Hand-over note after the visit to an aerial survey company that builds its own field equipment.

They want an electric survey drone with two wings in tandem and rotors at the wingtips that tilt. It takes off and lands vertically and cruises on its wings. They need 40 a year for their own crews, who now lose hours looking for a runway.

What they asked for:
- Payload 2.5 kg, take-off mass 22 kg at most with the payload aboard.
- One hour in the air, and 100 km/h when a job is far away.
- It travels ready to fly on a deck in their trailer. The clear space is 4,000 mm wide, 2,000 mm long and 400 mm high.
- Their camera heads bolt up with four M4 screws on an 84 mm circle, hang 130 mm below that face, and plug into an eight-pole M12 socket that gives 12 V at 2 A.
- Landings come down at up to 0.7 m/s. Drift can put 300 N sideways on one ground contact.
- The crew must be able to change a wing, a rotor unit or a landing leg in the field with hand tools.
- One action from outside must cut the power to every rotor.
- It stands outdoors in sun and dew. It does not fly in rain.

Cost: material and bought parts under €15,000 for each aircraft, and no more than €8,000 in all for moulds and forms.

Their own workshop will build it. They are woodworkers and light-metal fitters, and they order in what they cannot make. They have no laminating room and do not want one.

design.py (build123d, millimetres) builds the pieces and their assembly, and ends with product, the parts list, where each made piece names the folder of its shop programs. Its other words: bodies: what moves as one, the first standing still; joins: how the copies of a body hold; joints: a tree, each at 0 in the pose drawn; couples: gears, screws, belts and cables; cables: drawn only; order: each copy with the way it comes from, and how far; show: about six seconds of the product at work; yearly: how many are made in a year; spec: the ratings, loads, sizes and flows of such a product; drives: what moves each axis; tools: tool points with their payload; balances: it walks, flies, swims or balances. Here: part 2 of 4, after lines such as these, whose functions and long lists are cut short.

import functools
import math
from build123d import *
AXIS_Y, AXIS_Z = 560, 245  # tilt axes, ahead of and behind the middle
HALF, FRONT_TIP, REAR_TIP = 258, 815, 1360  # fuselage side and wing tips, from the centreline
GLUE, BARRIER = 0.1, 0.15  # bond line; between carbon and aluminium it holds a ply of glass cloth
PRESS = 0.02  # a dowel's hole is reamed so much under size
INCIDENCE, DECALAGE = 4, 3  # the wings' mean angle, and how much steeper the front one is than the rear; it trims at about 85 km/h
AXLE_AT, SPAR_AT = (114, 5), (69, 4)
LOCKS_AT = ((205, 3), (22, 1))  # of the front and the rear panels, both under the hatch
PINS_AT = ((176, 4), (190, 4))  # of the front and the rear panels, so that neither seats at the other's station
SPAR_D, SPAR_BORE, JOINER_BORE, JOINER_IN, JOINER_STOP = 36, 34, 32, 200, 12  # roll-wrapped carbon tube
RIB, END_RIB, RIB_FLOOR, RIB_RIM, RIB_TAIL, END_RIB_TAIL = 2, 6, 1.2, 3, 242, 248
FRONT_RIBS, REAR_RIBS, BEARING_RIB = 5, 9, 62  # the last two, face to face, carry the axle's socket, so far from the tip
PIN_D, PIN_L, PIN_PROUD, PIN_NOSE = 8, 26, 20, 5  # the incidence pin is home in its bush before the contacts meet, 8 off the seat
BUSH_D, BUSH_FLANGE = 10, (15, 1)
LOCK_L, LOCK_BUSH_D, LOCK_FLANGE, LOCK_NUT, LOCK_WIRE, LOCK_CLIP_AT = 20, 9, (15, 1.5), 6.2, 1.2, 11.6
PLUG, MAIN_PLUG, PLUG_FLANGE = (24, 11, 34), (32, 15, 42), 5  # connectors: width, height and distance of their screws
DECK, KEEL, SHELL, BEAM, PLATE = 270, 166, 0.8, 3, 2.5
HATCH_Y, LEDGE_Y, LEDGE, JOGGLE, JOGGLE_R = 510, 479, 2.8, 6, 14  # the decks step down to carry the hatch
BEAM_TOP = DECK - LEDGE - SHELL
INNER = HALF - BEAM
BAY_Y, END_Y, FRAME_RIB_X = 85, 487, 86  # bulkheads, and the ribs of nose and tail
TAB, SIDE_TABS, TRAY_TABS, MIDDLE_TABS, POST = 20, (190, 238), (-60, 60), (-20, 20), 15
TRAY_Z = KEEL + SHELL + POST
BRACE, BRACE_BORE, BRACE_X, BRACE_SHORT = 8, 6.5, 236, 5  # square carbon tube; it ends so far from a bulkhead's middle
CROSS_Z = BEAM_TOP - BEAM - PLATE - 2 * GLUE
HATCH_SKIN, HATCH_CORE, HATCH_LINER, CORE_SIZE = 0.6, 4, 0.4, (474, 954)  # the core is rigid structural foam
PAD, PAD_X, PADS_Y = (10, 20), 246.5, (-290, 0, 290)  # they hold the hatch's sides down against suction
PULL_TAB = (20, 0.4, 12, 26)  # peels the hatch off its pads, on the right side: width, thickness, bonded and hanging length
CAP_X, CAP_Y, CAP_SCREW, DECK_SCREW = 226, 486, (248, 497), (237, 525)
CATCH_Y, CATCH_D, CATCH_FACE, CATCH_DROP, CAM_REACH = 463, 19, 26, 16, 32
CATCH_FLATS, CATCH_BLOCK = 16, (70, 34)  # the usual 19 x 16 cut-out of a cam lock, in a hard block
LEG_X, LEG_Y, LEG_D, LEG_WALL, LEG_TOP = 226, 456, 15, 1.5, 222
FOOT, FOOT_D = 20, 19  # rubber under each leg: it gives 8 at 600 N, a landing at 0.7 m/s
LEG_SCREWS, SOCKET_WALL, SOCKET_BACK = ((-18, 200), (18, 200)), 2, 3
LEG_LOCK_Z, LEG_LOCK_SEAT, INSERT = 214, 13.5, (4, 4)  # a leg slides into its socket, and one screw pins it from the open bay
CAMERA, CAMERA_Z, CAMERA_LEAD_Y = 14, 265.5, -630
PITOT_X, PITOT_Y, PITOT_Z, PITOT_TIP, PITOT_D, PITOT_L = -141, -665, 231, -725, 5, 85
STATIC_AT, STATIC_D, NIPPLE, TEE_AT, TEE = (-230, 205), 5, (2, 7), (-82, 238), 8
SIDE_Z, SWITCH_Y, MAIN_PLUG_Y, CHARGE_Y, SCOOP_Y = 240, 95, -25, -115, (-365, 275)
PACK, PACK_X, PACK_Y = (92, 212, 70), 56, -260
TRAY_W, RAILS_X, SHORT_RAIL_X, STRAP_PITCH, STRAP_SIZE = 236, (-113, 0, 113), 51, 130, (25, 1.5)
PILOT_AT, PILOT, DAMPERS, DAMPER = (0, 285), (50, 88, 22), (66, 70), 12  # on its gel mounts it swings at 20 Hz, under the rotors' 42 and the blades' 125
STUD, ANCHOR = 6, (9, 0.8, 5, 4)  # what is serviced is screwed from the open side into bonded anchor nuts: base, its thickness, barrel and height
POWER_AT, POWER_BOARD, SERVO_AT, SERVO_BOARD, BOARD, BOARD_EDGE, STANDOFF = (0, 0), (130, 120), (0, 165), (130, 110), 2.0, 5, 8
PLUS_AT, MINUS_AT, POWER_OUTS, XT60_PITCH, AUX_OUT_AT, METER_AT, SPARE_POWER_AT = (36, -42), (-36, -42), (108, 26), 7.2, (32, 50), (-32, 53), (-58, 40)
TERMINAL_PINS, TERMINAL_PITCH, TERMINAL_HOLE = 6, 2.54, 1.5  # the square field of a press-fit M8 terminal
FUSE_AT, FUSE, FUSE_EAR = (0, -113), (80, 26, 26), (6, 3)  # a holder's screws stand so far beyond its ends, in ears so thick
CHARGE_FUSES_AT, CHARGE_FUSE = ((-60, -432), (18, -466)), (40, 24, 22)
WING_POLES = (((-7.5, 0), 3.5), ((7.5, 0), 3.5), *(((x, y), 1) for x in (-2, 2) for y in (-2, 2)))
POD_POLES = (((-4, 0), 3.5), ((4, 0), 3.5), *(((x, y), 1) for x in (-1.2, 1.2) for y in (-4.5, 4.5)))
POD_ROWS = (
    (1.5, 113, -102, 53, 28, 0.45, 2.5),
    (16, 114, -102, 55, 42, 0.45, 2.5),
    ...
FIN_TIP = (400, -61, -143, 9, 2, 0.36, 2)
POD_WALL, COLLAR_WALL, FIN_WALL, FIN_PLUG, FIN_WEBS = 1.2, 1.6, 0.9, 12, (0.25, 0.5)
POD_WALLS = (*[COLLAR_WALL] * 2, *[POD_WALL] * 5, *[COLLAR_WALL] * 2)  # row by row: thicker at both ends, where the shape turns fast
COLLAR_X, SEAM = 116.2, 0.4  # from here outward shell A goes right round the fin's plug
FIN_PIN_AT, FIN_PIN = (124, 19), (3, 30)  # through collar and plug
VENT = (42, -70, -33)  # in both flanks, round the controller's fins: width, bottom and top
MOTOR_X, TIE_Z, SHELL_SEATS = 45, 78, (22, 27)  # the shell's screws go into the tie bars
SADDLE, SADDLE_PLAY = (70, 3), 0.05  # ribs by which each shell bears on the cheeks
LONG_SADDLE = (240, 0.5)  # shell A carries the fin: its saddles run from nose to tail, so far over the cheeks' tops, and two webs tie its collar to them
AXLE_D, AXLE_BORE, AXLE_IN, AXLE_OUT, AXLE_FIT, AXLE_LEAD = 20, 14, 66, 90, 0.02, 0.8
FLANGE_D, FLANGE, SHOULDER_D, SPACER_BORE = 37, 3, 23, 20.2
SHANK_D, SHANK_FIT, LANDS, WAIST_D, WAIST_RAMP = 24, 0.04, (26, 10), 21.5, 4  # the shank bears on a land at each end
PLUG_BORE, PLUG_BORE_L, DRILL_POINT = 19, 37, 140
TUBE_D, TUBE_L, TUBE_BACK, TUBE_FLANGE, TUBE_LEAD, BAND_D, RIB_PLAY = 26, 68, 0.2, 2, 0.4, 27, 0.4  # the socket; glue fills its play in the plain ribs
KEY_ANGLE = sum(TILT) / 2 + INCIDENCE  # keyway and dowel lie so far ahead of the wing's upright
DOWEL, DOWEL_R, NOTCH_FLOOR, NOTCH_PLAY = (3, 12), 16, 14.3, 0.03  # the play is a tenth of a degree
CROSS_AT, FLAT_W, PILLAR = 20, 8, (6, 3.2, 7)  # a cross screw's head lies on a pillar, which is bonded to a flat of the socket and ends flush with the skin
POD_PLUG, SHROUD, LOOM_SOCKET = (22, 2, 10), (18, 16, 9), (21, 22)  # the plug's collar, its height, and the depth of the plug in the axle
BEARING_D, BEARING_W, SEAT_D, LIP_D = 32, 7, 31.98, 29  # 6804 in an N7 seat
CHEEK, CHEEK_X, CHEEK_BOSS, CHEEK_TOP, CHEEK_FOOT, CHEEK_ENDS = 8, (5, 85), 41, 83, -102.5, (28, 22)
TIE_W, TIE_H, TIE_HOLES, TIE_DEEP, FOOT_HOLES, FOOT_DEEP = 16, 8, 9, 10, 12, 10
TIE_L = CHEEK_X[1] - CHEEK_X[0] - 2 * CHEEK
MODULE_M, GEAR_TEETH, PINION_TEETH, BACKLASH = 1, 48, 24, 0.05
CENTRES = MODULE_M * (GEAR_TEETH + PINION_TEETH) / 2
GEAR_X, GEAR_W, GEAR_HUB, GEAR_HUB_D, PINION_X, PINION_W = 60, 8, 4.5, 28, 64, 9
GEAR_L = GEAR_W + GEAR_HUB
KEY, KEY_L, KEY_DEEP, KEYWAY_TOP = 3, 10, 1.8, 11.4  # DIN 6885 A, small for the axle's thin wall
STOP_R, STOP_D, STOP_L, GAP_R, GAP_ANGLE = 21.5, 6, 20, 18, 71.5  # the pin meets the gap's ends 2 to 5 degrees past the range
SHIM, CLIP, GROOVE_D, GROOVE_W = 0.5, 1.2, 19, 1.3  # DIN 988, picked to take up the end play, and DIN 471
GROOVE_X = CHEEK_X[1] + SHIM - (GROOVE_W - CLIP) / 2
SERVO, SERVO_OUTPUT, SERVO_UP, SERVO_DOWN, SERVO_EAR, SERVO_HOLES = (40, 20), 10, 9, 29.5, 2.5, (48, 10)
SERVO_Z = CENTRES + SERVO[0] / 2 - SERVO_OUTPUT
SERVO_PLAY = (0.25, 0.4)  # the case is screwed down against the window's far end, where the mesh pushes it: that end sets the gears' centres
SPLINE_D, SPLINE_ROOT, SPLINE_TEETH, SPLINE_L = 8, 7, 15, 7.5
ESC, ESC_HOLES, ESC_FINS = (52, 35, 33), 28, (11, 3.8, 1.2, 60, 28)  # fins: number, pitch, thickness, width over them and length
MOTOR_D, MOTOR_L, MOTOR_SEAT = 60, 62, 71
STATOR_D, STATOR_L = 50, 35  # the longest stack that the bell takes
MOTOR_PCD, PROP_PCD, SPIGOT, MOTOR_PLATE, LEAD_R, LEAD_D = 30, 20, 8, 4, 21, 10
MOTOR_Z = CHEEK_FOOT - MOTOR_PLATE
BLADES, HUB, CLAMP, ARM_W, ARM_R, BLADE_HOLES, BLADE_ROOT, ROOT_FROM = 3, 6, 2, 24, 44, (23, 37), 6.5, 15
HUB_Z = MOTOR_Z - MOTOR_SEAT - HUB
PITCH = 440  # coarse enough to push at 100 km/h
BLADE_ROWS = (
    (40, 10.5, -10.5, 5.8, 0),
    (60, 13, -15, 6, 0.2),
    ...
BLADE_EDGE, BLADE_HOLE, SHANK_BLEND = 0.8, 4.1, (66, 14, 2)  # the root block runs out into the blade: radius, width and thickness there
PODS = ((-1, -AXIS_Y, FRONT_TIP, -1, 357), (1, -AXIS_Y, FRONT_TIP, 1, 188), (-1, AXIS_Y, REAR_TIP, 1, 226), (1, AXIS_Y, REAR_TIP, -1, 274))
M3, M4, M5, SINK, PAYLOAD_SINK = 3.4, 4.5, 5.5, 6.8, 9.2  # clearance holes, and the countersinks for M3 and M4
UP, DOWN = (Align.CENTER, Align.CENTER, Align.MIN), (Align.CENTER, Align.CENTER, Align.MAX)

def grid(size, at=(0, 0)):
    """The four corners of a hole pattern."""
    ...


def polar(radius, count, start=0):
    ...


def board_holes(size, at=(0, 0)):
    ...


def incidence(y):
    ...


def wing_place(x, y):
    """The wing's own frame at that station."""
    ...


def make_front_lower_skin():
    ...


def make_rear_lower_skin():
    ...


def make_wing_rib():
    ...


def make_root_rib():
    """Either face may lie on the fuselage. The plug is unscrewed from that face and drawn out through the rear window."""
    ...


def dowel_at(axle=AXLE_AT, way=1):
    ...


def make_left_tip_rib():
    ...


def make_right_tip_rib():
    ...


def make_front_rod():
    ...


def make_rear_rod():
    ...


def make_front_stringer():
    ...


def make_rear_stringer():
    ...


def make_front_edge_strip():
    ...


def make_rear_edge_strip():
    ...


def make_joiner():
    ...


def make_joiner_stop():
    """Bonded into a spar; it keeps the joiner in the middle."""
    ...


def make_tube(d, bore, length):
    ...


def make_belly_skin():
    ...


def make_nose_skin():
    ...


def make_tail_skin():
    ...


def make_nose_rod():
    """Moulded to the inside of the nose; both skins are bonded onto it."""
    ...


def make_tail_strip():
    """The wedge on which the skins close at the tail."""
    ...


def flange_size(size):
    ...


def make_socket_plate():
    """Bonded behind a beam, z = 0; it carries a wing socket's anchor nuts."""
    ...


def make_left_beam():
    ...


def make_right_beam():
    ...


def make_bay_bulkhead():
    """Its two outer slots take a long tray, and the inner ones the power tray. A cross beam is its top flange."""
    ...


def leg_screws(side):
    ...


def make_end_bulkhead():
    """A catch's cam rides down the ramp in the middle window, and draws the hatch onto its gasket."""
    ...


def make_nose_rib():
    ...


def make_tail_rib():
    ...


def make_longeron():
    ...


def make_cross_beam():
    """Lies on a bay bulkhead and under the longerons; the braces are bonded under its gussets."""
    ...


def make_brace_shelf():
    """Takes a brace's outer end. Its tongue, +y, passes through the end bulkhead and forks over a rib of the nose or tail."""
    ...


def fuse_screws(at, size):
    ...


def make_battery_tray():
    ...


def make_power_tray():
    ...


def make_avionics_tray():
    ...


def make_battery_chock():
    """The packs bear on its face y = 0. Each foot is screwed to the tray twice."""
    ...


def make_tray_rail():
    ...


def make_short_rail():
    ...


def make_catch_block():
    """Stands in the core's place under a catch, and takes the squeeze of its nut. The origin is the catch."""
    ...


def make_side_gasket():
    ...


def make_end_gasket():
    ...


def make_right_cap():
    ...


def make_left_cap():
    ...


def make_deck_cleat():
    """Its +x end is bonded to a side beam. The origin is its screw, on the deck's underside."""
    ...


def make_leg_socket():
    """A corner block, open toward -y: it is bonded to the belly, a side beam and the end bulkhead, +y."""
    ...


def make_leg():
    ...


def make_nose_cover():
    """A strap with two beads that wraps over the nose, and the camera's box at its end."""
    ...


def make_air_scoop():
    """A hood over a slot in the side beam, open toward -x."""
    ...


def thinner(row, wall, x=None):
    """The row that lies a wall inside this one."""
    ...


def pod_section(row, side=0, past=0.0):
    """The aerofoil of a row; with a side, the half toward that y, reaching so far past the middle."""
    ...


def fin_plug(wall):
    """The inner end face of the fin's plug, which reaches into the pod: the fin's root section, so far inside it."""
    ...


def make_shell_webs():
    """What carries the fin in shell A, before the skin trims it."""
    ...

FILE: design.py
@functools.cache
def make_pod_half(side):
    first = POD_ROWS[0]
    room = [thinner(first, POD_WALLS[0], first[0] + POD_WALL), *map(thinner, POD_ROWS[1:], POD_WALLS[1:])]
    screws = [Plane((MOTOR_X, side * TIE_W / 2, z), z_dir=(0, side, 0)) for z in (TIE_Z, -TIE_Z)]
    length, over = LONG_SADDLE if side > 0 else (SADDLE[0], 0)
    with BuildPart() as hollow:
        add(Solid.make_loft([pod_section(row, side, 1) for row in room]))
        with Locations(*screws):
            Cylinder(3.6, 30, align=UP, mode=Mode.SUBTRACT)
            with Locations((0, 0, 10)):
                Cylinder(5.5, 20, align=UP, mode=Mode.SUBTRACT)
        with BuildSketch(*[Plane((x, 0, 0), x_dir=(0, 0, 1), z_dir=(1, 0, 0)) for x in (CHEEK_X[0] + CHEEK / 2, CHEEK_X[1] - CHEEK / 2)]):
            Rectangle(length, 2 * CHEEK_BOSS)
            add(cheek_outline(SADDLE_PLAY, over), mode=Mode.SUBTRACT)
        extrude(amount=SADDLE[1] / 2, both=True, mode=Mode.SUBTRACT)
        if side > 0:
            add(make_shell_webs(), mode=Mode.SUBTRACT)
    with BuildPart() as shell:
        add(Solid.make_loft([pod_section(row, side) for row in POD_ROWS]))
        add(hollow.part, mode=Mode.SUBTRACT)
        extrude(Pos(-4, 0, 0) * fin_plug(COLLAR_WALL), FIN_PLUG + 6, dir=(1, 0, 0), mode=Mode.SUBTRACT)
        with Locations(Plane.YZ):
            Hole(FLANGE_D / 2 + 0.75, CHEEK_X[0])
        with BuildSketch(Plane.XY.offset(first[2] - 1)):  # ways for the cheeks, the motor's screws and its leads
            with Locations((MOTOR_X, 0)):
                Circle(LEAD_R + 4)
            with Locations((CHEEK_X[0] + CHEEK / 2, 0), (CHEEK_X[1] - CHEEK / 2, 0)):
                Rectangle(CHEEK + 0.8, CHEEK_ENDS[1] + 1.2)
        extrude(amount=POD_WALL + 2, mode=Mode.SUBTRACT)
        with BuildSketch(Plane.XZ):
            with Locations((MOTOR_X, (VENT[1] + VENT[2]) / 2)):
                RectangleRounded(VENT[0], VENT[2] - VENT[1], 2)
            with Locations(FIN_PIN_AT):
                Circle((FIN_PIN[0] + GLUE) / 2)
        extrude(amount=MOTOR_D, both=True, mode=Mode.SUBTRACT)
        for place, seat in zip(screws, SHELL_SEATS):
            with Locations(place):
                Cylinder(M3 / 2, 30, align=UP, mode=Mode.SUBTRACT)
            with Locations(place.offset(seat - TIE_W / 2)):
                Cylinder(3.2, 10, align=UP, mode=Mode.SUBTRACT)
    return shell.part


def make_pod_shell_a():
    """The ribbed half of the pod, and the closed collar that holds the fin."""
    with BuildPart() as shell:
        add(make_pod_half(-1))
        split(bisect_by=Plane.YZ.offset(COLLAR_X), keep=Keep.TOP)
        add(make_pod_half(1))
    return shell.part


def make_pod_shell_b():
    """The service cover."""
    with BuildPart() as shell:
        add(make_pod_half(-1))
        split(bisect_by=Plane.YZ.offset(COLLAR_X - SEAM), keep=Keep.BOTTOM)
    return shell.part


def make_fin():
    root = POD_ROWS[-1]
    inner = [thinner(root, FIN_WALL, root[0] + 2), thinner(FIN_TIP, FIN_WALL, FIN_TIP[0] - 2)]
    inner[0] = (inner[0][0], inner[0][1] - 1.2, *inner[0][2:])
    with BuildPart() as hollow:
        add(Solid.make_loft([pod_section(row) for row in inner], ruled=True))
        extrude(Pos(-1, 0, 0) * fin_plug(COLLAR_WALL + GLUE + FIN_WALL + 0.5), FIN_PLUG + 3.5, dir=(1, 0, 0))
        for share in FIN_WEBS:
            ends = [(row[0], row[1] + (row[2] - row[1]) * share) for row in (root, FIN_TIP)]
            with BuildSketch(Plane.XZ):
                Polygon(*[(x, z - FIN_WALL / 2) for x, z in ends], *[(x, z + FIN_WALL / 2) for x, z in ends[::-1]], align=None)
            extrude(amount=root[3], both=True, mode=Mode.SUBTRACT)
    with BuildPart() as fin:
        add(Solid.make_loft([pod_section(root), pod_section(FIN_TIP)], ruled=True))
        extrude(fin_plug(COLLAR_WALL + GLUE), FIN_PLUG, dir=(1, 0, 0))
        add(hollow.part, mode=Mode.SUBTRACT)
        with Locations(Plane.XZ), Locations(FIN_PIN_AT):
            Hole((FIN_PIN[0] + GLUE) / 2)
    return fin.part


# ---------------------------------------------------------------- tilt joint

def shank_corners():
    """The axle's outline in the wing, from its inner end to its flange, as (radius, z)."""
    r, (outer, inner) = (SHANK_D - SHANK_FIT) / 2, LANDS
    return [(r - AXLE_LEAD, -AXLE_IN), (r, AXLE_LEAD - AXLE_IN), (r, inner - AXLE_IN), (WAIST_D / 2, inner + WAIST_RAMP - AXLE_IN), (WAIST_D / 2, -outer - WAIST_RAMP), (r, -outer), (r, 0)]


def cross_holes():
    """One pair serves a left wing and the other a right one."""
    return [Plane((*at, -CROSS_AT), z_dir=(*at, 0)) for way in (-1, 1) for at in polar(SHANK_D / 2, 2, way * KEY_ANGLE)]


def make_axle():
    """Along z, with the flange's seat on z = 0, and the keyway and the dowel's notch toward +x."""
    r, groove, floor = (AXLE_D - AXLE_FIT) / 2, GROOVE_X, PLUG_BORE_L - AXLE_IN
    cone = (PLUG_BORE - AXLE_BORE) / 2 / math.tan(math.radians(DRILL_POINT / 2))
    with BuildPart() as axle:
        with BuildSketch(Plane.XZ):
            Polygon((AXLE_BORE / 2, floor + cone), (PLUG_BORE / 2, floor), (PLUG_BORE / 2, -AXLE_IN), *shank_corners(), (FLANGE_D / 2, 0), (FLANGE_D / 2, FLANGE), (SHOULDER_D / 2, FLANGE),
                    (SHOULDER_D / 2, CHEEK_X[0]), (r, CHEEK_X[0]), (r, groove), (GROOVE_D / 2, groove), (GROOVE_D / 2, groove + GROOVE_W), (r, groove + GROOVE_W),
                    (r, AXLE_OUT - AXLE_LEAD), (r - AXLE_LEAD, AXLE_OUT), (AXLE_BORE / 2, AXLE_OUT), align=None)
        revolve(axis=Axis.Z)
        with Locations((NOTCH_FLOOR, 0)):
            Box(FLANGE_D, DOWEL[0] + NOTCH_PLAY, FLANGE, align=(Align.MIN, Align.CENTER, Align.MIN), mode=Mode.SUBTRACT)
        with Locations(*cross_holes()):
            Hole(3 / 2, SHANK_D / 3)
        with BuildSketch(Plane.YZ.offset(AXLE_D / 2 - KEY_DEEP)):
            with Locations((0, GEAR_X + GEAR_L / 2)):
                SlotOverall(KEY_L, KEY, rotation=90)
        extrude(amount=KEY, mode=Mode.SUBTRACT)
    return axle.part


def cross_seats():
    """The flats of the axle's socket."""
    return [Plane((0, way * TUBE_D / 2, -CROSS_AT), z_dir=(0, way, 0)) for way in (1, -1)]


def make_axle_socket():
    """Both seats of the axle are one bore. z = 0 is the wing tip and x points aft; its flange lies behind the tip rib, and the dowel clocks it."""
    bore, r, back = SHANK_D / 2, TUBE_D / 2, -END_RIB - TUBE_FLANGE
    with BuildPart() as socket:
        with BuildSketch(Plane.XZ):
            Polygon((bore, -TUBE_L), (r, -TUBE_L), (r, -LANDS[0]), (BAND_D / 2, -LANDS[0]), (BAND_D / 2, back), (FLANGE_D / 2, back), (FLANGE_D / 2, -END_RIB), (r, -END_RIB),
                    (r, -TUBE_BACK), (bore + TUBE_LEAD, -TUBE_BACK), (bore, -TUBE_BACK - TUBE_LEAD), align=None)
        revolve(axis=Axis.Z)
        with Locations(*[(0, way * (r + 1), -CROSS_AT) for way in (1, -1)]):
            Box(BAND_D, 2, FLAT_W, mode=Mode.SUBTRACT)
        with Locations(cross_seats()[0]):
            Hole(M3 / 2)
        with Locations(*[dowel_at((0, 0), way) for way in (1, -1)]):
            Hole((DOWEL[0] + GLUE) / 2)
    return socket.part


def make_long_spacer():
    return make_tube(SHOULDER_D, SPACER_BORE, GEAR_X - CHEEK_X[0] - BEARING_W)


def make_short_spacer():
    return make_tube(SHOULDER_D, SPACER_BORE, CHEEK_X[1] - BEARING_W - GEAR_X - GEAR_L)


def spur_gear(teeth, start=0.0):
    """Involute teeth of 20 degrees, the first at that angle."""
    pitch = MODULE_M * teeth / 2
    base, root, tip = pitch * math.cos(math.radians(20)), pitch - 1.25 * MODULE_M, pitch + MODULE_M
    roll = lambda r: math.sqrt(max(r / base, 1) ** 2 - 1) - math.acos(min(base / r, 1))
    half = lambda r: (math.pi * MODULE_M / 2 - BACKLASH) / 2 / pitch + roll(pitch) - roll(r)
    spot = lambda r, a: (r * math.cos(a), r * math.sin(a))
    with BuildSketch() as gear:
        with BuildLine():
            for k in range(teeth):
                a, step = math.radians(start) + 2 * math.pi * k / teeth, 2 * math.pi / teeth
                for way in (-1, 1):
                    ThreePointArc(*[spot(r, a + way * half(r)) for r in (root, pitch, tip)])
                Line(spot(tip, a - half(tip)), spot(tip, a + half(tip)))
                Line(spot(root, a + half(root)), spot(root, a + step - half(root)))
        make_face()
    return gear.sketch


def stop_gap():
    """The arc in which the stop pin runs, opposite the keyway."""
    with BuildSketch() as gap:
        with BuildLine():
            inner = CenterArc((0, 0), GAP_R, 180 - GAP_ANGLE, 2 * GAP_ANGLE)
            outer = CenterArc((0, 0), GAP_R + 14, 180 - GAP_ANGLE, 2 * GAP_ANGLE)
            Line(inner @ 0, outer @ 0)
            Line(inner @ 1, outer @ 1)
        make_face()
        fillet(gap.vertices(), 2.2)
    return gap.sketch


def make_fixed_gear():
    with BuildPart() as gear:
        Cylinder(GEAR_HUB_D / 2, GEAR_HUB, align=UP)
        with BuildSketch(Plane.XY.offset(GEAR_HUB)):
            add(spur_gear(GEAR_TEETH, 180 / GEAR_TEETH))
            add(stop_gap(), mode=Mode.SUBTRACT)
        extrude(amount=GEAR_W)
        Hole(AXLE_D / 2)
        Box(KEYWAY_TOP, KEY, GEAR_L, align=(Align.MIN, Align.CENTER, Align.MIN), mode=Mode.SUBTRACT)
    return gear.part


def spline_points(play=0.0):
    """The servo's 15-tooth output."""
    radii = [SPLINE_D / 2, SPLINE_D / 2, SPLINE_ROOT / 2, SPLINE_ROOT / 2] * SPLINE_TEETH
    angles = [2 * math.pi / SPLINE_TEETH * (k + part) for k in range(SPLINE_TEETH) for part in (-0.1, 0.1, 0.4, 0.6)]
    return [((r - play) * math.cos(a), (r - play) * math.sin(a)) for r, a in zip(radii, angles)]


def make_pinion():
    with BuildPart() as pinion:
        with BuildSketch():
            add(spur_gear(PINION_TEETH))
            Polygon(*spline_points(), align=None, mode=Mode.SUBTRACT)
        extrude(amount=PINION_W)
    return pinion.part


def tie_screws():
    return grid((2 * TIE_Z, TIE_HOLES))


def servo_screws():
    return grid(SERVO_HOLES, (SERVO_Z, 0))


def cheek_outline(play=0.0, over=0.0):
    flank = [(CHEEK_FOOT, CHEEK_ENDS[1] / 2 + play), (0, CHEEK_BOSS / 2 + play), (CHEEK_TOP + over, CHEEK_ENDS[0] / 2 + play)]
    with BuildSketch(mode=Mode.PRIVATE) as outline:
        Polygon(*[(x, -y) for x, y in flank], *flank[::-1], align=None)
        fillet(outline.vertices().group_by(Axis.X)[-1], 4)
        fillet(outline.vertices().group_by(Axis.X)[1], 60)
    return outline.sketch


def make_cheek():
    """x points to the pod's nose; the bearing goes in from z = 0. Both cheeks are alike, and the outer one takes the servo and the stop pin."""
    with BuildPart() as cheek:
        with BuildSketch():
            add(cheek_outline())
            with Locations((SERVO_Z - SERVO_PLAY[0] / 2, 0)):
                RectangleRounded(SERVO[0] + SERVO_PLAY[0], SERVO[1] + SERVO_PLAY[1], 2.2, mode=Mode.SUBTRACT)
        extrude(amount=-CHEEK)
        with BuildSketch() as window:  # lightening, and the power leads' way
            Polygon((-71, -10.5), (-30, -14.2), (-30, 14.2), (-71, 10.5), align=None)
            fillet(window.vertices(), 5)
        extrude(amount=-CHEEK, mode=Mode.SUBTRACT)
        CounterBoreHole(LIP_D / 2, SEAT_D / 2, BEARING_W)
        chamfer(cheek.edges().filter_by(GeomType.CIRCLE).group_by(Axis.Z)[-1].filter_by(lambda e: abs(e.radius - SEAT_D / 2) < 0.01), 0.4)
        for places, d in ((tie_screws(), M3), (servo_screws(), 3), ([(-STOP_R, 0)], STOP_D - PRESS)):
            with Locations(*places):
                Hole(d / 2)
        with Locations(*[Plane((CHEEK_FOOT, way * FOOT_HOLES / 2, -CHEEK / 2), z_dir=(-1, 0, 0)) for way in (-1, 1)]):
            CounterBoreHole(3.3 / 2, 4 / 2, FOOT_DEEP, FOOT_DEEP + 2.1)  # M4
    return cheek.part


def make_tie_bar():
    with BuildPart() as tie:
        Box(TIE_L, TIE_W, TIE_H)
        with Locations((-ESC_HOLES / 2, 0), (ESC_HOLES / 2, 0)):
            Hole(M3 / 2)
        with Locations(Plane.XZ):
            Hole(3 / 2)
        with Locations(*[Plane((x, y, 0), z_dir=(x, 0, 0)) for x, y in grid((TIE_L, TIE_HOLES))]):
            CounterBoreHole(2.5 / 2, 3 / 2, TIE_DEEP, TIE_DEEP + 1.5)  # M3
    return tie.part


def plate_screws():
    return grid((CHEEK_X[1] - CHEEK_X[0] - CHEEK, FOOT_HOLES))


def make_motor_plate():
    length = CHEEK_X[1] - CHEEK_X[0] + 2
    with BuildPart() as plate:
        with BuildSketch() as outline:
            Polygon(*[(x * a, y * b) for a, b, order in ((1, 1, 1), (-1, 1, -1), (-1, -1, 1), (1, -1, -1)) for x, y in ((length / 2, 12), (16, 29))[::order]], align=None)
            fillet(outline.vertices().group_by(Axis.Y)[0] + outline.vertices().group_by(Axis.Y)[-1], 25)
            fillet(outline.vertices().group_by(Axis.X)[0] + outline.vertices().group_by(Axis.X)[-1], 4)
        extrude(amount=MOTOR_PLATE)
        for places, d in ((plate_screws() + polar(MOTOR_PCD / 2, 4), M4), (polar(LEAD_R, 4, 45), LEAD_D), ([(0, 0)], 16)):
            with Locations(*places):
                Hole(d / 2)
    return plate.part


# ---------------------------------------------------------------- propeller

def blade_screws():
    return [at for r in BLADE_HOLES for at in polar(r, BLADES)]


def make_spider(thickness, bore, blade_hole):
    with BuildPart() as spider:
        with BuildSketch() as star:
            with PolarLocations(ARM_R / 2, BLADES):
                Rectangle(ARM_R, ARM_W - 6)
            Circle(19)
            fillet(star.vertices(), 5.5)
        extrude(amount=thickness)
        Hole(bore / 2)
        with Locations(*blade_screws()):
            Hole(blade_hole / 2)
    return spider.part


def make_hub():
    with BuildPart() as hub:
        add(make_spider(HUB, SPIGOT, 4))
        with PolarLocations(PROP_PCD / 2, 4, 45):
            Hole(M3 / 2)
    return hub.part


def make_clamp_plate():
    return make_spider(CLAMP, PROP_PCD + 8, M4)


def blade_lines(row, hand):
    """The back and the face of one blade section, each from the leading to the trailing edge."""
    r, lead, trail, thick, share = row
    rise, arch = share * PITCH / (2 * math.pi * r), 0.03 * (lead - trail) * min(5 * share, 1)
    lines = []
    for way in (1, -1):
        points = []
        for u in (0, 0.02, 0.08, 0.18, 0.32, 0.5, 0.68, 0.85, 1):
            y = lead + (trail - lead) * u
            half = (thick * math.hypot(1, rise) - 0.3 * BLADE_EDGE) * 1.3 * math.sqrt(u) * (1 - u) + BLADE_EDGE / 2 * u
            points.append(Vector(r, hand * y, y * rise + 4 * arch * u * (1 - u) + way * half))
        lines.append(Edge.make_spline(points, parameters=list(range(9))))
    return lines


def make_blade_root():
    """The solid block that is clamped, and its run-out into the blade."""
    radius, width, thick = SHANK_BLEND
    with BuildPart() as root:
        with BuildSketch(Plane.YZ.offset(ROOT_FROM)):
            RectangleRounded(ARM_W, BLADE_ROOT, 1)
        extrude(amount=ARM_R + 1 - ROOT_FROM)
        with BuildSketch(Plane.YZ.offset(ARM_R + 1)):
            RectangleRounded(ARM_W, BLADE_ROOT, 1)
        with BuildSketch(Plane.YZ.offset(radius)):
            RectangleRounded(width, thick, 0.5)
        loft()
    return root.part


def make_blade(hand):
    """Bought: carbon and epoxy, in sets of three that are matched and balanced."""
    sections = [Wire([back, Edge.make_line(back @ 1, face @ 1), face]) for back, face in (blade_lines(row, hand) for row in BLADE_ROWS)]
    with BuildPart() as blade:
        add(Solid.make_loft(sections))
        add(make_blade_root())
        with Locations(*[(r, 0) for r in BLADE_HOLES]):
            Hole(BLADE_HOLE / 2)
    return blade.part


def make_blade_ccw():
    return make_blade(1)


def make_blade_cw():
    return make_blade(-1)


# ---------------------------------------------------------------- boards

def make_board(size):
    with BuildPart() as board:
        with BuildSketch():
            RectangleRounded(*size, 3)
            with Locations(*board_holes(size)):
                Circle(3.2 / 2, mode=Mode.SUBTRACT)
        extrude(amount=BOARD)
    return board.part


def make_power_board():
    with BuildPart() as board:
        add(make_board(POWER_BOARD))
        with Locations(PLUS_AT, MINUS_AT), GridLocations(TERMINAL_PITCH, TERMINAL_PITCH, TERMINAL_PINS, TERMINAL_PINS):
            Hole(TERMINAL_HOLE / 2)
    return board.part


def make_servo_board():
    return make_board(SERVO_BOARD)


# ---------------------------------------------------------------- bought units

def make_motor_base():
    with BuildPart() as base:
        Cylinder(MOTOR_D / 2 - 1, 6, align=UP)
        chamfer(base.edges().sort_by(Axis.Z)[-1], 1)
        Cylinder(10.5, MOTOR_L - 6, align=UP)  # bearing tube
        Hole(16 / 2)
        with Locations(*polar(LEAD_R, 4, 45)):
            Hole(LEAD_D / 2 + 1)  # cooling air and leads
        with Locations(*polar(MOTOR_PCD / 2, 4)):
            Hole(4 / 2)
    return base.part


def make_motor_windings():
    with BuildPart() as stator:
        with Locations((0, 0, MOTOR_L / 2 + 1)):
            Cylinder(STATOR_D / 2, STATOR_L)  # laminations
            Cylinder(24, MOTOR_L - 16)  # coil ends
            with PolarLocations(22, 12):
                Box(14, 2, MOTOR_L, mode=Mode.SUBTRACT)
            Hole(10.5)
    return stator.part


def make_motor_bell():
    with BuildPart() as bell:
        with BuildSketch(Plane.XZ):
            Polygon((0, 1), (5.5, 1), (5.5, 1.9), (3.97, 1.9), (3.97, MOTOR_L - 5), (MOTOR_D / 2 - 2, MOTOR_L - 5), (MOTOR_D / 2 - 2, 14), (MOTOR_D / 2, 14), (MOTOR_D / 2, MOTOR_L - 5),
                    (MOTOR_D / 2 - 4, MOTOR_L), (14, MOTOR_L), (14, MOTOR_SEAT), (SPIGOT / 2 - 0.01, MOTOR_SEAT), (SPIGOT / 2 - 0.01, MOTOR_SEAT + 4.5),
                    (SPIGOT / 2 - 0.5, MOTOR_SEAT + 5), (0, MOTOR_SEAT + 5), align=None)
        revolve(axis=Axis.Z)
        with Locations((0, 0, MOTOR_L / 2 + 1)), PolarLocations(26.9, 14):
            Box(3, 8.5, STATOR_L)  # magnets
        with Locations((0, 0, MOTOR_L)), PolarLocations(20, 6):
            Hole(4.5, 5)  # cooling air
        with Locations((0, 0, MOTOR_SEAT)), PolarLocations(PROP_PCD / 2, 4, 45):
            Hole(3 / 2, 8)
    return bell.part


def make_servo_case():
    """The ears bear on z = 0 and the output points to -z."""
    middle = SERVO[0] / 2 - SERVO_OUTPUT
    with BuildPart() as case:
        with BuildSketch(Plane.XY.offset(-SERVO_UP)):
            with Locations((middle, 0)):
                RectangleRounded(*SERVO, 2.2)
        extrude(amount=SERVO_UP + SERVO_DOWN)
        with BuildSketch():
            with Locations((middle, 0)):
                RectangleRounded(SERVO_HOLES[0] + 6, SERVO[1] - 1, 2)
            with Locations(*grid(SERVO_HOLES, (middle, 0))):
                Circle(M3 / 2, mode=Mode.SUBTRACT)
        extrude(amount=SERVO_EAR)
        with Locations((0, 0, -SERVO_UP)):
            Cylinder(7.5, 2, align=DOWN)
            with Locations((0, 0, -2)):
                Cylinder(5.05, 8, align=UP, mode=Mode.SUBTRACT)
    return case.part


def make_servo_output():
    shoulder = PINION_X + PINION_W - CHEEK_X[1]
    with BuildPart() as output:
        with BuildSketch(Plane.XY.offset(shoulder)):
            Circle(5)
        extrude(amount=8.9)
        with BuildSketch(Plane.XY.offset(shoulder)):
            Polygon(*spline_points(0.02), align=None)
        extrude(amount=-SPLINE_L)
        with Locations((0, 0, shoulder - SPLINE_L)):
            Cylinder(3 / 2, 8, align=UP, mode=Mode.SUBTRACT)
    return output.part


def make_controller():
    """The fins on its flanks stand through the pod's vents, in the air that the rotor draws."""
    count, pitch, thick, width, length = ESC_FINS
    with BuildPart() as esc:
        Box(*ESC, align=UP)
        with Locations((0, 0, ESC[2])), GridLocations(pitch, 0, count, 1):
            Box(thick, width, length, align=DOWN)
        with Locations((-ESC_HOLES / 2, 0), (ESC_HOLES / 2, 0)):
            Cylinder(3 / 2, 6, align=UP, mode=Mode.SUBTRACT)
    return esc.part


def plug_flange(size):
    with BuildSketch() as flange:
        RectangleRounded(*flange_size(size), 3)
        with Locations(*polar(size[2] / 2, 2)):
            Circle(3 / 2, mode=Mode.SUBTRACT)
    return flange.sketch


def make_socket(poles, size=PLUG, flange=-PLUG_FLANGE):
    """Its flange lies behind the wall, z = 0 downward, and its nose stands through it."""
    with BuildPart() as socket:
        extrude(plug_flange(size), flange)
        with BuildSketch(Plane.XY.offset(-10)):
            RectangleRounded(*size[:2], 3)
        extrude(amount=10 + BEAM + 4)
        for at, d in poles:
            with Locations((*at, BEAM + 4)):
                CounterSinkHole(d / 2 + 0.02, d / 2 + 0.5, 9, 60)
    return socket.part


def make_wing_socket():
    """Its flange lies flush in the beam, and is screwed from outside."""
    with BuildPart() as socket:
        add(make_socket(WING_POLES, PLUG, BEAM))
        with Locations(*[(*at, BEAM) for at in polar(PLUG[2] / 2, 2)]):
            CounterSinkHole(M3 / 2, SINK / 2, counter_sink_angle=90)
    return socket.part


def pod_shroud(play=0.0):
    """The pod plug's shroud, with its key."""
    outer, inner, _ = SHROUD
    with BuildSketch() as shroud:
        Circle(outer / 2 - play / 5)  # the socket grips it
        Circle(inner / 2 - play, mode=Mode.SUBTRACT)
        with Locations((0, inner / 2)):
            Rectangle(2 + 2 * play, 1.6 + 2 * play)
    return shroud.sketch


def make_pod_plug():
    """Its collar lies on the axle's inner end, z = 0. The pod's leads are threaded through the axle with their crimped pins, which latch in it."""
    collar, height, depth = POD_PLUG
    with BuildPart() as plug:
        Cylinder(PLUG_BORE / 2 + 0.03, depth, align=DOWN)
        Cylinder(collar / 2, height, align=UP)
        extrude(pod_shroud(), height + SHROUD[2])
        for at, d in POD_POLES:
            with Locations((*at, height)):
                Cylinder(d / 2, SHROUD[2] - 1, align=UP)
    return plug.part


def make_loom_socket():
    """On the end of a wing's loom; its face is z = 0."""
    with BuildPart() as socket:
        Cylinder(LOOM_SOCKET[0] / 2, LOOM_SOCKET[1], align=UP)
        chamfer(socket.edges().sort_by(Axis.Z)[-1], 2)
        extrude(pod_shroud(0.1), SHROUD[2] + 0.5, mode=Mode.SUBTRACT)
        for at, d in POD_POLES:
            with Locations(at):
                Cylinder(d / 2 + 0.02, SHROUD[2], align=UP, mode=Mode.SUBTRACT)
    return socket.part


def make_wing_plug():
    """Its flange lies on the root rib's inner face, z = 0, and its pins point to -z."""
    with BuildPart() as plug:
        extrude(plug_flange(PLUG), PLUG_FLANGE)
        with BuildSketch(Plane.XY.offset(-1.8)):
            RectangleRounded(*PLUG[:2], 3)
        extrude(amount=12)
        for at, d in WING_POLES:
            with Locations(at):
                Cylinder(d / 2, 10, align=DOWN)
    return plug.part


def make_loop_plug(size, height, poles=()):
    """Pushes over a socket's nose, in the socket's coordinates."""
    with BuildPart() as plug:
        with BuildSketch(Plane.XY.offset(BEAM + 0.5)):
            RectangleRounded(size[0] + 3, size[1] + 5, 4)
        extrude(amount=height)
        fillet(plug.edges().group_by(Axis.Z)[-1], 1.2)
        with BuildSketch():
            RectangleRounded(size[0] - 0.06, size[1] - 0.06, 3)  # it grips
        extrude(amount=BEAM + 4, mode=Mode.SUBTRACT)
        for at, d in poles:
            with Locations((*at, BEAM + 4)):
                Cylinder(d / 2, 8.5, align=DOWN)
    return plug.part


def make_fuse_holder(size):
    with BuildPart() as holder:
        with BuildSketch():
            RectangleRounded(*size[:2], 3)
        extrude(amount=size[2])
        fillet(holder.edges().group_by(Axis.Z)[-1], 2)
        with BuildSketch():
            SlotCenterToCenter(size[0] + 2 * FUSE_EAR[0], 10)
            with Locations(*fuse_screws((0, 0), size)):
                Circle(M3 / 2, mode=Mode.SUBTRACT)
        extrude(amount=FUSE_EAR[1])
    return holder.part


def make_pitot_tube():
    """From its mouth, z = 0, to its hose nipple."""
    with BuildPart() as probe:
        Cylinder(PITOT_D / 2, PITOT_L - NIPPLE[1], align=UP)
        chamfer(probe.edges().sort_by(Axis.Z)[0], 1)
        Cylinder(NIPPLE[0] / 2, PITOT_L, align=UP)
        Cylinder(1.1, 6, align=UP, mode=Mode.SUBTRACT)
        Hole(0.6)
    return probe.part


def make_static_port():
    """Its flange lies behind the beam, z = 0 downward, and its face is flush with the outside."""
    with BuildPart() as port:
        Cylinder(STATIC_D / 2, BEAM, align=UP)
        Cylinder(STATIC_D, 1, align=DOWN)
        Cylinder(NIPPLE[0] / 2, 1 + NIPPLE[1], align=DOWN)
        Hole(0.5)
    return port.part

def make_hose_tee():
    with BuildPart() as tee:
        Box(TEE, TEE, TEE, align=UP)
        with Locations(*[Plane((0, 0, TEE / 2), z_dir=way) for way in ((-1, 0, 0), (1, 0, 0), (0, 0, 1))]):
            Cylinder(NIPPLE[0] / 2, TEE / 2 + NIPPLE[1], align=UP)
            Cylinder(0.6, TEE / 2 + NIPPLE[1], align=UP, mode=Mode.SUBTRACT)
        with Locations((0, 0, TEE / 2)):
            Box(2, 2, 2, mode=Mode.SUBTRACT)
    return tee.part


def make_payload_socket():
    """Its flange lies under the belly, z = 0."""
    with BuildPart() as socket:
        Cylinder(8, 4, align=DOWN)
        Cylinder(12 / 2, 10, align=UP)
        with Locations(Plane((0, 0, -4), z_dir=(0, 0, -1))):
            Hole(4.2, 8)
    return socket.part


def make_brace(length):
    with BuildPart() as brace:
        with BuildSketch(Plane.YZ):
            Rectangle(BRACE, BRACE)
            Rectangle(BRACE_BORE, BRACE_BORE, mode=Mode.SUBTRACT)
        extrude(amount=length / 2, both=True)
    return brace.part


def make_pull_tab():
    """Bonded under the hatch's edge, which is the origin, and hanging down outside."""
    width, thick, bonded, hanging = PULL_TAB
    with BuildPart() as tab:
        with BuildSketch(Plane.XZ):
            Polygon((-bonded, 0), (-bonded, -thick), (GLUE, -thick), (GLUE, -hanging), (GLUE + thick, -hanging), (GLUE + thick, 0), align=None)
        extrude(amount=width / 2, both=True)
    return tab.part


def make_unit(size, holes=None, sockets=()):
    """An electronic unit in its case, with a flange if it has holes, and keyed sockets in its top."""
    with BuildPart() as unit:
        with BuildSketch():
            RectangleRounded(*size[:2], 3)
        extrude(amount=size[2])
        chamfer(unit.edges().group_by(Axis.Z)[-1], 1)
        if holes:
            with BuildSketch():
                RectangleRounded(holes[0] + 9, holes[1] + 9, 4)
                with Locations(*grid(holes)):
                    Circle(M3 / 2, mode=Mode.SUBTRACT)
            extrude(amount=2)
        for at in sockets:
            with Locations((*at, size[2])):
                Box(11, 4.5, 4, align=DOWN, mode=Mode.SUBTRACT)
                with Locations((0, 2.5)):
                    Box(4, 1.5, 4, align=DOWN, mode=Mode.SUBTRACT)
    return unit.part


def make_pack():
    with BuildPart() as pack:
        Box(*PACK, align=UP)
        fillet(pack.edges().filter_by(Axis.Y), 5)
    return pack.part


def make_strap():
    """Runs over a pack and under the tray, whose top is z = 0."""
    width, webbing = STRAP_SIZE
    with BuildPart() as strap:
        with BuildSketch(Plane.XZ):
            with Locations((0, (PACK[2] - PLATE) / 2)):
                RectangleRounded(PACK[0] + 2 * webbing + 0.2, PACK[2] + PLATE + 2 * webbing, webbing + 0.5)
                RectangleRounded(PACK[0] + 0.2, PACK[2] + PLATE, 0.5, mode=Mode.SUBTRACT)
        extrude(amount=width / 2, both=True)
    return strap.part


def make_damper():
    with BuildPart() as damper:
        Cylinder(5, DAMPER, align=UP)
        Cylinder(3 / 2, STUD, align=DOWN)
        with Locations((0, 0, DAMPER - 4.5)):
            Cylinder(3 / 2, 4.5, align=UP, mode=Mode.SUBTRACT)
    return damper.part


def make_camera():
    """Looks along +z."""
    with BuildPart() as camera:
        Box(CAMERA, CAMERA, 7, align=DOWN)
        Cylinder(5, 2.5, align=UP)
    return camera.part


def make_antenna():
    """An SMA bulkhead stub; it hangs from z = 0."""
    with BuildPart() as antenna:
        Cylinder(5, 48, align=DOWN)
        fillet(antenna.edges().sort_by(Axis.Z)[0], 3)
        Cylinder(6.35 / 2, 9, align=UP)
    return antenna.part


def make_switch():
    """The panel's back is z = 0."""
    with BuildPart() as switch:
        Box(13, 8, 10, align=DOWN)
        Cylinder(6 / 2, 8, align=UP)
        Cylinder(2, 17, align=UP)  # button
    return switch.part


def make_catch_body():
    with BuildPart() as body:
        with BuildSketch():
            RectangleRounded(CATCH_FACE, CATCH_FACE, 3)
        extrude(amount=3)
        chamfer(body.edges().group_by(Axis.Z)[-1], 1)
        with BuildSketch():
            Circle(CATCH_D / 2)
            Rectangle(CATCH_FLATS, 2 * CATCH_D, mode=Mode.INTERSECT)
        extrude(amount=0.5 - CATCH_DROP)
        with Locations((0, 0, 3)):
            CounterBoreHole(5.05, 10.6, 2)
    return body.part


def make_catch_bolt():
    """Wing and spindle, with a square for the cam."""
    with BuildPart() as bolt:
        with Locations((0, 0, 1)):
            Cylinder(10.5, 2, align=UP)
            Box(20, 4, 6, align=UP)
            Cylinder(5, CATCH_DROP + 1, align=DOWN)
        with Locations((0, 0, -CATCH_DROP)):
            Box(6, 6, 1.9, align=DOWN)
            with Locations((0, 0, -2)):
                Cylinder(4 / 2, 9, align=UP, mode=Mode.SUBTRACT)
    return bolt.part


def make_catch_cam():
    """Open, it points along x; a quarter turn takes it under the end bulkhead."""
    with BuildPart() as cam:
        with BuildSketch():
            with Locations(((CAM_REACH - 7) / 2, 0)):
                SlotOverall(CAM_REACH + 7, 14)
            Rectangle(6.05, 6.05, mode=Mode.SUBTRACT)
        extrude(amount=-2)
    return cam.part


def make_hatch_pad():
    """One of a pair, whose mushrooms meet at z = 0."""
    with BuildPart() as pad:
        Box(*PAD, (DECK - HATCH_SKIN - BEAM_TOP + GLUE) / 2, align=UP)
    return pad.part


def make_grommet(hole):
    """Its collar lies against the face z = 0."""
    with BuildPart() as grommet:
        Cylinder(hole / 2 + 0.15, MOTOR_PLATE, align=DOWN)
        Cylinder(hole / 2 + 0.9, 1.2, align=UP)
        Hole(hole / 2 - 1.2)
    return grommet.part


def make_foot():
    with BuildPart() as foot:
        Cylinder(FOOT_D / 2, FOOT + 16, align=UP)
        fillet(foot.edges().sort_by(Axis.Z)[0], 2.5)
        with Locations((0, 0, FOOT + 16)):
            Hole(LEG_D / 2 - 0.2, 16)  # it stretches over the leg
    return foot.part


# ---------------------------------------------------------------- standard parts

def make_button_screw(d, length):
    head, height = {3: (5.7, 1.65), 4: (7.6, 2.2)}[d]
    with BuildPart() as screw:
        with BuildSketch(Plane.XZ):
            with BuildLine():
                rim = Polyline((0.4 * d, height), (0, height), (0, -length), (0.38 * d, -length), (d / 2, 0.12 * d - length), (d / 2, 0), (head / 2, 0), (head / 2, 0.15 * height))
                RadiusArc(rim @ 1, rim @ 0, -d)
            make_face()
        revolve(axis=Axis.Z)
        with BuildSketch(Plane.XY.offset(height)):
            RegularPolygon((d + 1) / 4, 6, major_radius=False)
        extrude(amount=-0.6 * height, mode=Mode.SUBTRACT)
    return screw.part


def make_countersunk_screw(d, length):
    with BuildPart() as screw:
        Cone(d / 2, 1.12 * d, 0.62 * d, align=DOWN)
        Cylinder(d / 2, length, align=DOWN)
        with BuildSketch():
            RegularPolygon((d + 1) / 4, 6, major_radius=False)
        extrude(amount=-0.43 * d, mode=Mode.SUBTRACT)
    return screw.part


def make_wing_lock():
    """Screwed through the root rib from inside the wing, and locked there for good; its end is drilled for the clip."""
    with BuildPart() as bolt:
        Cylinder(5 / 2, LOCK_L, align=DOWN)
        chamfer(bolt.edges().sort_by(Axis.Z)[0], 0.8)
        with BuildSketch():
            RegularPolygon(8 / 2, 6, major_radius=False)
        extrude(amount=3.5)
        with Locations(Plane((0, 0, -END_RIB - LOCK_CLIP_AT), z_dir=(1, 0, 0))):
            Hole(LOCK_WIRE / 2 + 0.1)
    return bolt.part


def make_lock_clip():
    """Its straight leg runs through the bolt along x, and its bow springs over it."""
    bow = (5 + LOCK_WIRE) / 2 - 0.02
    with BuildPart() as clip:
        with BuildLine() as wire:
            FilletPolyline((-7, 0), (12, 0), (12, 6), (7, 6), (3.6, 1.4), (1.3, bow), (-1.3, bow), (-3.6, 1.4), (-6.5, 4), radius=LOCK_WIRE)
        with BuildSketch(Plane.YZ.offset(-7)):
            Circle(LOCK_WIRE / 2)
        sweep(path=wire.line)
    return clip.part


def make_wing_pin():
    with BuildPart() as pin:
        Cylinder(PIN_D / 2, PIN_L - PIN_NOSE, align=UP)
        chamfer(pin.edges().sort_by(Axis.Z)[0], PIN_D / 10)
        with Locations((0, 0, PIN_L - PIN_NOSE)):
            Cone(PIN_D / 2, PIN_D / 4, PIN_NOSE, align=UP)
    return pin.part


def make_bush(bore, d, flange):
    """Its flange lies behind the beam, z = 0 downward, and its end is flush with the outside."""
    with BuildPart() as bush:
        Cylinder(d / 2, BEAM, align=UP)
        Cylinder(flange[0] / 2, flange[1], align=DOWN)
        Hole(bore / 2)
    return bush.part


def make_anchor_nut():
    """Its base is bonded to the back of a plate, z = 0."""
    base, thick, barrel, height = ANCHOR
    with BuildPart() as nut:
        Cylinder(base / 2, thick, align=UP)
        Cylinder(barrel / 2, height, align=UP)
        Hole(3 / 2)
    return nut.part


def make_insert():
    with BuildPart() as insert:
        Cylinder(INSERT[0] / 2, INSERT[1], align=DOWN)
        Hole(3 / 2)
    return insert.part


def make_nut(d, flats, height, collar=0.0):
    with BuildPart() as nut:
        with BuildSketch():
            RegularPolygon(flats / 2, 6, major_radius=False)
        extrude(amount=height)
        if collar:
            Cylinder(flats / 2 - 0.15, collar, align=UP)
        Hole(d / 2)
    return nut.part


def make_standoff(d, flats, length):
    with BuildPart() as standoff:
        Cylinder(0.59 * flats, length, align=UP)
        chamfer(standoff.edges().filter_by(GeomType.CIRCLE), 0.08 * flats)
        with BuildSketch():
            RegularPolygon(flats / 2, 6, major_radius=False, rotation=30)
        extrude(amount=length, mode=Mode.INTERSECT)
        Hole(d / 2)
    return standoff.part


def make_board_standoff():
    """A stud below and a thread above."""
    with BuildPart() as standoff:
        add(make_standoff(3, 5.5, STANDOFF))
        with Locations((0, 0, -STUD)):
            Cylinder(3 / 2, STUD + 2, align=UP)
    return standoff.part


def make_dowel(d, length):
    with BuildPart() as dowel:
        Cylinder(d / 2, length, align=UP)
        chamfer(dowel.edges().filter_by(GeomType.CIRCLE), d / 10)
    return dowel.part


def make_bearing_ring(d, bore):
    with BuildPart() as ring:
        add(make_tube(d, bore, BEARING_W))
        chamfer(ring.edges().filter_by(GeomType.CIRCLE).filter_by(lambda e: round(2 * e.radius, 1) in (AXLE_D, BEARING_D)), 0.3)
    return ring.part


def make_key():
    with BuildPart() as key:
        with BuildSketch():
            SlotOverall(KEY_L, KEY)
        extrude(amount=KEY)
    return key.part


def make_circlip():
    with BuildPart() as clip:
        with BuildSketch():
            with Locations((0, 0.5)):
                Circle(GROOVE_D / 2 + 2.1)
            with Locations((-3.8, -10), (3.8, -10)):
                RectangleRounded(4, 6, 0.8)
            Circle(GROOVE_D / 2, mode=Mode.SUBTRACT)
            with Locations((0, -10)):
                Rectangle(3.6, 8, mode=Mode.SUBTRACT)
            with Locations((-3.8, -11), (3.8, -11)):
                Circle(1, mode=Mode.SUBTRACT)
        extrude(amount=CLIP)
    return clip.part


# ---------------------------------------------------------------- places

def facing(at, z, x=None):
    return Location(Plane(at, x_dir=x, z_dir=z))


def pod_place(pod):
    side, y, tip = pod[:3]
    return Pos(side * tip, y, AXIS_Z) * Rot(0, 0, 90 - 90 * side)


def along(x, z=0.0, way=1):
    """In a pod: z along the tilt axis, x toward the nose."""
    return facing((x, 0, z), (way, 0, 0), (0, 0, 1))


def in_pods(*places):
    return [pod_place(pod) * place for pod in PODS for place in places]


def on_axles(*places):
    """The keyway faces the pinion in the middle of the tilt range, give or take the wing's share of the decalage."""
    return [pod_place(pod) * Rot(pod[0] * (KEY_ANGLE - incidence(pod[1])), 0, 0) * along(0) * place for pod in PODS for place in places]


def on_pinions(x):
    """Turned into mesh with the fixed gear."""
    return [pod_place(pod) * along(x, CENTRES) * Rot(0, 0, pod[0] * (incidence(pod[1]) - INCIDENCE) * GEAR_TEETH / PINION_TEETH) for pod in PODS]


def on_rotors(*places, hand=0):
    return [Pos(side * (tip + MOTOR_X), y, AXIS_Z) * Rot(0, 0, angle) * place for side, y, tip, turns, angle in PODS if hand in (0, turns) for place in places]


def in_wing(pod, x, at=(0, 0), way=1):
    """In a panel, at a station from the centreline: z along the span, x along the chord."""
    return wing_place(pod[0] * x, pod[1]) * facing((0, *at), (way, 0, 0), (0, 1, 0))


def spanwise(pod, gap=0.0):
    """For a strip along z that starts so far from the panel's left end."""
    return in_wing(pod, HALF + gap if pod[0] > 0 else pod[2] - gap)


def rib_stations(tip):
    bays = (FRONT_RIBS if tip == FRONT_TIP else REAR_RIBS) - 1
    return [HALF + (tip - BEARING_RIB - HALF) * (k + 1) / bays for k in range(bays)] + [tip - BEARING_RIB + RIB + GLUE]


def in_tips(*places):
    """z outboard along the tilt axis from the wing tip, x aft."""
    return [in_wing(pod, pod[2], AXLE_AT, pod[0]) * place for pod in PODS for place in places]


def on_locks(x, way):
    """z outboard (1) or inboard (-1) along a wing lock, x toward the middle of the fuselage."""
    return [in_wing(pod, x, LOCKS_AT[pod in REAR], way * pod[0]) * Rot(0, 0, 180 * (pod in REAR)) for pod in PODS]


def on_side(y, x=INNER):
    return facing((-x, y, SIDE_Z), (-1, 0, 0), (0, 1, 0))


def brace_place(a, b):
    return Pos((a[0] + b[0]) / 2, (a[1] + b[1]) / 2, CROSS_Z - GLUE - BRACE / 2) * Rot(0, 0, math.degrees(math.atan2(b[1] - a[1], b[0] - a[0])))


FLIP = Rot(180, 0, 0)
FRONT, REAR = PODS[:2], PODS[2:]
SOCKETS = [in_wing(pod, INNER, AXLE_AT, pod[0]) for pod in PODS]
SOCKET_SCREWS = [place * Pos(at) for place in SOCKETS for at in polar(PLUG[2] / 2, 2)]
PANEL_SCREWS = [on_side(y, HALF) * Pos(at) for y, size in ((MAIN_PLUG_Y, MAIN_PLUG), (CHARGE_Y, PLUG)) for at in polar(size[2] / 2, 2)]
LEGS = [(side, end) for end in (-1, 1) for side in (-1, 1)]
LONG_BRACES = [((side * BRACE_X, end * (BAY_Y + BRACE_SHORT)), (side * FRAME_RIB_X, end * (END_Y - BRACE_SHORT))) for side, end in LEGS]
MIDDLE_BRACE = ((-BRACE_X, BRACE_SHORT + 2 - BAY_Y), (BRACE_X, BAY_Y - BRACE_SHORT - 2))
LONG_BRACE_L, MIDDLE_BRACE_L = (round(math.dist(*ends)) for ends in (LONG_BRACES[0], MIDDLE_BRACE))
CATCHES = [Pos(0, end * CATCH_Y, DECK) * Rot(0, 0, 90 - 90 * end) for end in (-1, 1)]
PAD_PLACES = [Pos(side * PAD_X, y, (DECK - HATCH_SKIN + BEAM_TOP - GLUE) / 2) for side in (-1, 1) for y in PADS_Y]
TRAY_TOP = TRAY_Z + PLATE
BOARD_Z = TRAY_TOP + STANDOFF
BOARD_POSTS = board_holes(POWER_BOARD, POWER_AT) + board_holes(SERVO_BOARD, SERVO_AT)
PILOT_SOCKETS = [(x, y) for x in (-13, 13) for y in (-34, -22, -10, 22, 34)]
MOTOR = Pos(MOTOR_X, 0, MOTOR_Z) * FLIP
LEAD_HOLES = polar(LEAD_R, 4, 45)[:3]  # one for each phase

if __name__ == "__main__":
    button = functools.cache(make_button_screw)
    lock_nut, anchor_nut, insert = make_nut(3, 5.5, 2.4, 4), make_anchor_nut(), make_insert()
    bay_bulkhead, end_bulkhead, nose_rib, tail_rib = make_bay_bulkhead(), make_end_bulkhead(), make_nose_rib(), make_tail_rib()
    longeron, rail, leg_socket, leg, foot, scoop = make_longeron(), make_tray_rail(), make_leg_socket(), make_leg(), make_foot(), make_air_scoop()
    right_cap, left_cap, cleat = make_right_cap(), make_left_cap(), make_deck_cleat()
    side_gasket, end_gasket, pad = make_side_gasket(), make_end_gasket(), make_hatch_pad()
    catch_body, catch_bolt, catch_cam, catch_nut = make_catch_body(), make_catch_bolt(), make_catch_cam(), make_nut(CATCH_D, 22, 3)
    socket, socket_plate, wing_plug, sunk_screw = make_wing_socket(), make_socket_plate(), make_wing_plug(), make_countersunk_screw(3, 10)
    wing_lock, lock_bush, wing_nut, lock_clip = make_wing_lock(), make_bush(M5, LOCK_BUSH_D, LOCK_FLANGE), make_nut(5, 8, 4.7, LOCK_NUT), make_lock_clip()
    pack, strap, damper, antenna, sma_nut = make_pack(), make_strap(), make_damper(), make_antenna(), make_nut(6.35, 8, 2)
    standoff, chock, short_rail, charge_fuse = make_board_standoff(), make_battery_chock(), make_short_rail(), make_fuse_holder(CHARGE_FUSE)
    payload_post, payload_screw = make_standoff(4, 7, POST), make_countersunk_screw(4, 14)
    cross_beam, shelf, long_brace, catch_block = make_cross_beam(), make_brace_shelf(), make_brace(LONG_BRACE_L), make_catch_block()
    front_stringer, rear_stringer, front_edge, rear_edge = make_front_stringer(), make_rear_stringer(), make_front_edge_strip(), make_rear_edge_strip()
    pin_bush, fin_pin, static_port = make_bush(PIN_D + 0.08, BUSH_D, BUSH_FLANGE), make_dowel(*FIN_PIN), make_static_port()
    sleeve, joiner = make_tube(SPAR_D, SPAR_BORE, 2 * HALF), make_joiner()
    front_spar, rear_spar = (make_tube(SPAR_D, SPAR_BORE, tip - HALF - RIB_FLOOR - GLUE) for tip in (FRONT_TIP, REAR_TIP))
    front_lower, rear_lower = make_front_lower_skin(), make_rear_lower_skin()
    skin_places = [wing_place(side * (HALF + tip) / 2, y) for side, y, tip, *_ in PODS]
    axle_socket, dowel, pillar, pod_plug, loom_socket = make_axle_socket(), make_dowel(*DOWEL), make_tube(*PILLAR), make_pod_plug(), make_loom_socket()
    front_rod, rear_rod, wing_rib, root_rib = make_front_rod(), make_rear_rod(), make_wing_rib(), make_root_rib()
    left_tip_rib, right_tip_rib, wing_pin, joiner_stop = make_left_tip_rib(), make_right_tip_rib(), make_wing_pin(), make_joiner_stop()
    axle, long_spacer, short_spacer, fixed_gear, pinion, key = make_axle(), make_long_spacer(), make_short_spacer(), make_fixed_gear(), make_pinion(), make_key()
    inner_ring, outer_ring = make_bearing_ring(23.8, AXLE_D), make_bearing_ring(BEARING_D, 24.2)
    shim, circlip, stop_pin, washer = make_tube(28, AXLE_D + 0.06, SHIM), make_circlip(), make_dowel(STOP_D, STOP_L), make_tube(12, 3.2, 1)
    cheek, tie_bar, motor_plate, controller = make_cheek(), make_tie_bar(), make_motor_plate(), make_controller()
    grommet, axle_grommet = make_grommet(LEAD_D), make_grommet(AXLE_BORE)
    servo_case, servo_output = make_servo_case(), make_servo_output()
    motor_base, windings, bell, motor_bearing = make_motor_base(), make_motor_windings(), make_motor_bell(), make_tube(16, 8, 5)
    shell_a, shell_b, fin = make_pod_shell_a(), make_pod_shell_b(), make_fin()
    hub, clamp_plate, blade_ccw, blade_cw = make_hub(), make_clamp_plate(), make_blade_ccw(), make_blade_cw()
    blade_places = [Rot(0, 0, 360 * k / BLADES) * Pos(0, 0, HUB_Z - BLADE_ROOT / 2) for k in range(BLADES)]
    cap_places = [Pos(side * CAP_SCREW[0], end * CAP_SCREW[1], DECK - LEDGE) * Rot(0, 0, 90 - 90 * end) for side, end in LEGS]
    cleat_places = [Pos(side * DECK_SCREW[0], end * DECK_SCREW[1], DECK - SHELL) * Rot(0, 0, 90 - 90 * side) for side in (-1, 1) for end in (-1, 1)]
    leg_places = [facing((x, end * (END_Y - PLATE / 2 - SOCKET_BACK), z), (0, -end, 0)) for side, end in LEGS for x, z in leg_screws(side)]
    leg_frames = [Pos(side * LEG_X, end * LEG_Y) * Rot(0, 0, 90 - 90 * end) for side, end in LEGS]
    leg_locks = [place * facing((0, -LEG_LOCK_SEAT, LEG_LOCK_Z), (0, -1, 0)) for place in leg_frames]
    cheek_places = (along(CHEEK_X[0], way=-1), along(CHEEK_X[1]))

    assembly = Compound(children=[
        # fuselage frame
        *[facing((0, y, 0), (0, -1, 0), (1, 0, 0)) * bay_bulkhead for y in (-BAY_Y, BAY_Y)],  # Bay bulkhead
        *[facing((0, y, 0), (0, -1, 0), (1, 0, 0)) * end_bulkhead for y in (-END_Y, END_Y)],  # End bulkhead
        facing((-HALF, 0, 0), (1, 0, 0), (0, 1, 0)) * make_left_beam(),  # Left beam-1
        facing((HALF, 0, 0), (1, 0, 0), (0, 1, 0)) * make_right_beam(),  # Right beam-1
        *[facing((x, 0, 0), (1, 0, 0), (0, 1, 0)) * nose_rib for x in (-FRAME_RIB_X, FRAME_RIB_X)],  # Nose rib
        *[facing((x, 0, 0), (1, 0, 0), (0, 1, 0)) * tail_rib for x in (-FRAME_RIB_X, FRAME_RIB_X)],  # Tail rib
        *[Pos(side * CAP_SCREW[0], 0, BEAM_TOP - GLUE - BEAM) * Rot(0, 0, 90) * longeron for side in (-1, 1)],  # Longeron
        Pos(0, 0, TRAY_Z) * make_battery_tray(),  # Battery tray-1
        *[facing((x, end * (BAY_Y + END_Y) / 2, TRAY_Z), (1, 0, 0), (0, 1, 0)) * rail for end in (-1, 1) for x in RAILS_X],  # Tray rail
        *[facing((x, 0, TRAY_Z), (1, 0, 0), (0, 1, 0)) * short_rail for x in (-SHORT_RAIL_X, SHORT_RAIL_X)],  # Short rail
        Pos(0, 0, TRAY_Z) * make_avionics_tray(),  # Avionics tray-1
        Pos(0, 0, TRAY_Z) * make_power_tray(),  # Power tray-1
        *[in_wing(pod, HALF, SPAR_AT) * sleeve for pod in PODS[::2]],  # Sleeve
        *[in_wing(pod, HALF + JOINER_IN, SPAR_AT) * joiner for pod in PODS[::2]],  # Joiner
        *[Pos(0, y, CROSS_Z) * cross_beam for y in (-BAY_Y, BAY_Y)],  # Cross beam
        *[Pos(side * FRAME_RIB_X, end * (END_Y - PLATE / 2), CROSS_Z) * Rot(0, 0, 90 - 90 * end) * shelf for side, end in LEGS],  # Brace shelf
        *[brace_place(*ends) * long_brace for ends in LONG_BRACES],  # Long brace
        brace_place(*MIDDLE_BRACE) * make_brace(MIDDLE_BRACE_L),  # Middle brace-1
        facing((0, 0, 0), (1, 0, 0), (0, 1, 0)) * make_nose_rod(),  # Nose rod-1
        facing((0, 0, 0), (1, 0, 0), (0, 1, 0)) * make_tail_strip(),  # Tail strip-1
        *[in_wing(pod, INNER, PINS_AT[pod in REAR], pod[0]) * pin_bush for pod in PODS],  # Pin bush
        *[place * lock_bush for place in on_locks(INNER, 1)],  # Lock bush
        *[place * socket_plate for place in SOCKETS],  # Socket plate
        # skins and outer fittings
        Location() * make_belly_skin(),  # Belly skin-1
        Location() * make_nose_skin(),  # Nose skin-1
        Location() * make_tail_skin(),  # Tail skin-1
        *[place * cleat for place in cleat_places],  # Deck cleat
        *[place * Pos(0, 0, SHELL) * button(3, 6) for place in cleat_places],  # Deck screw
        Location() * make_nose_cover(),  # Nose cover-1
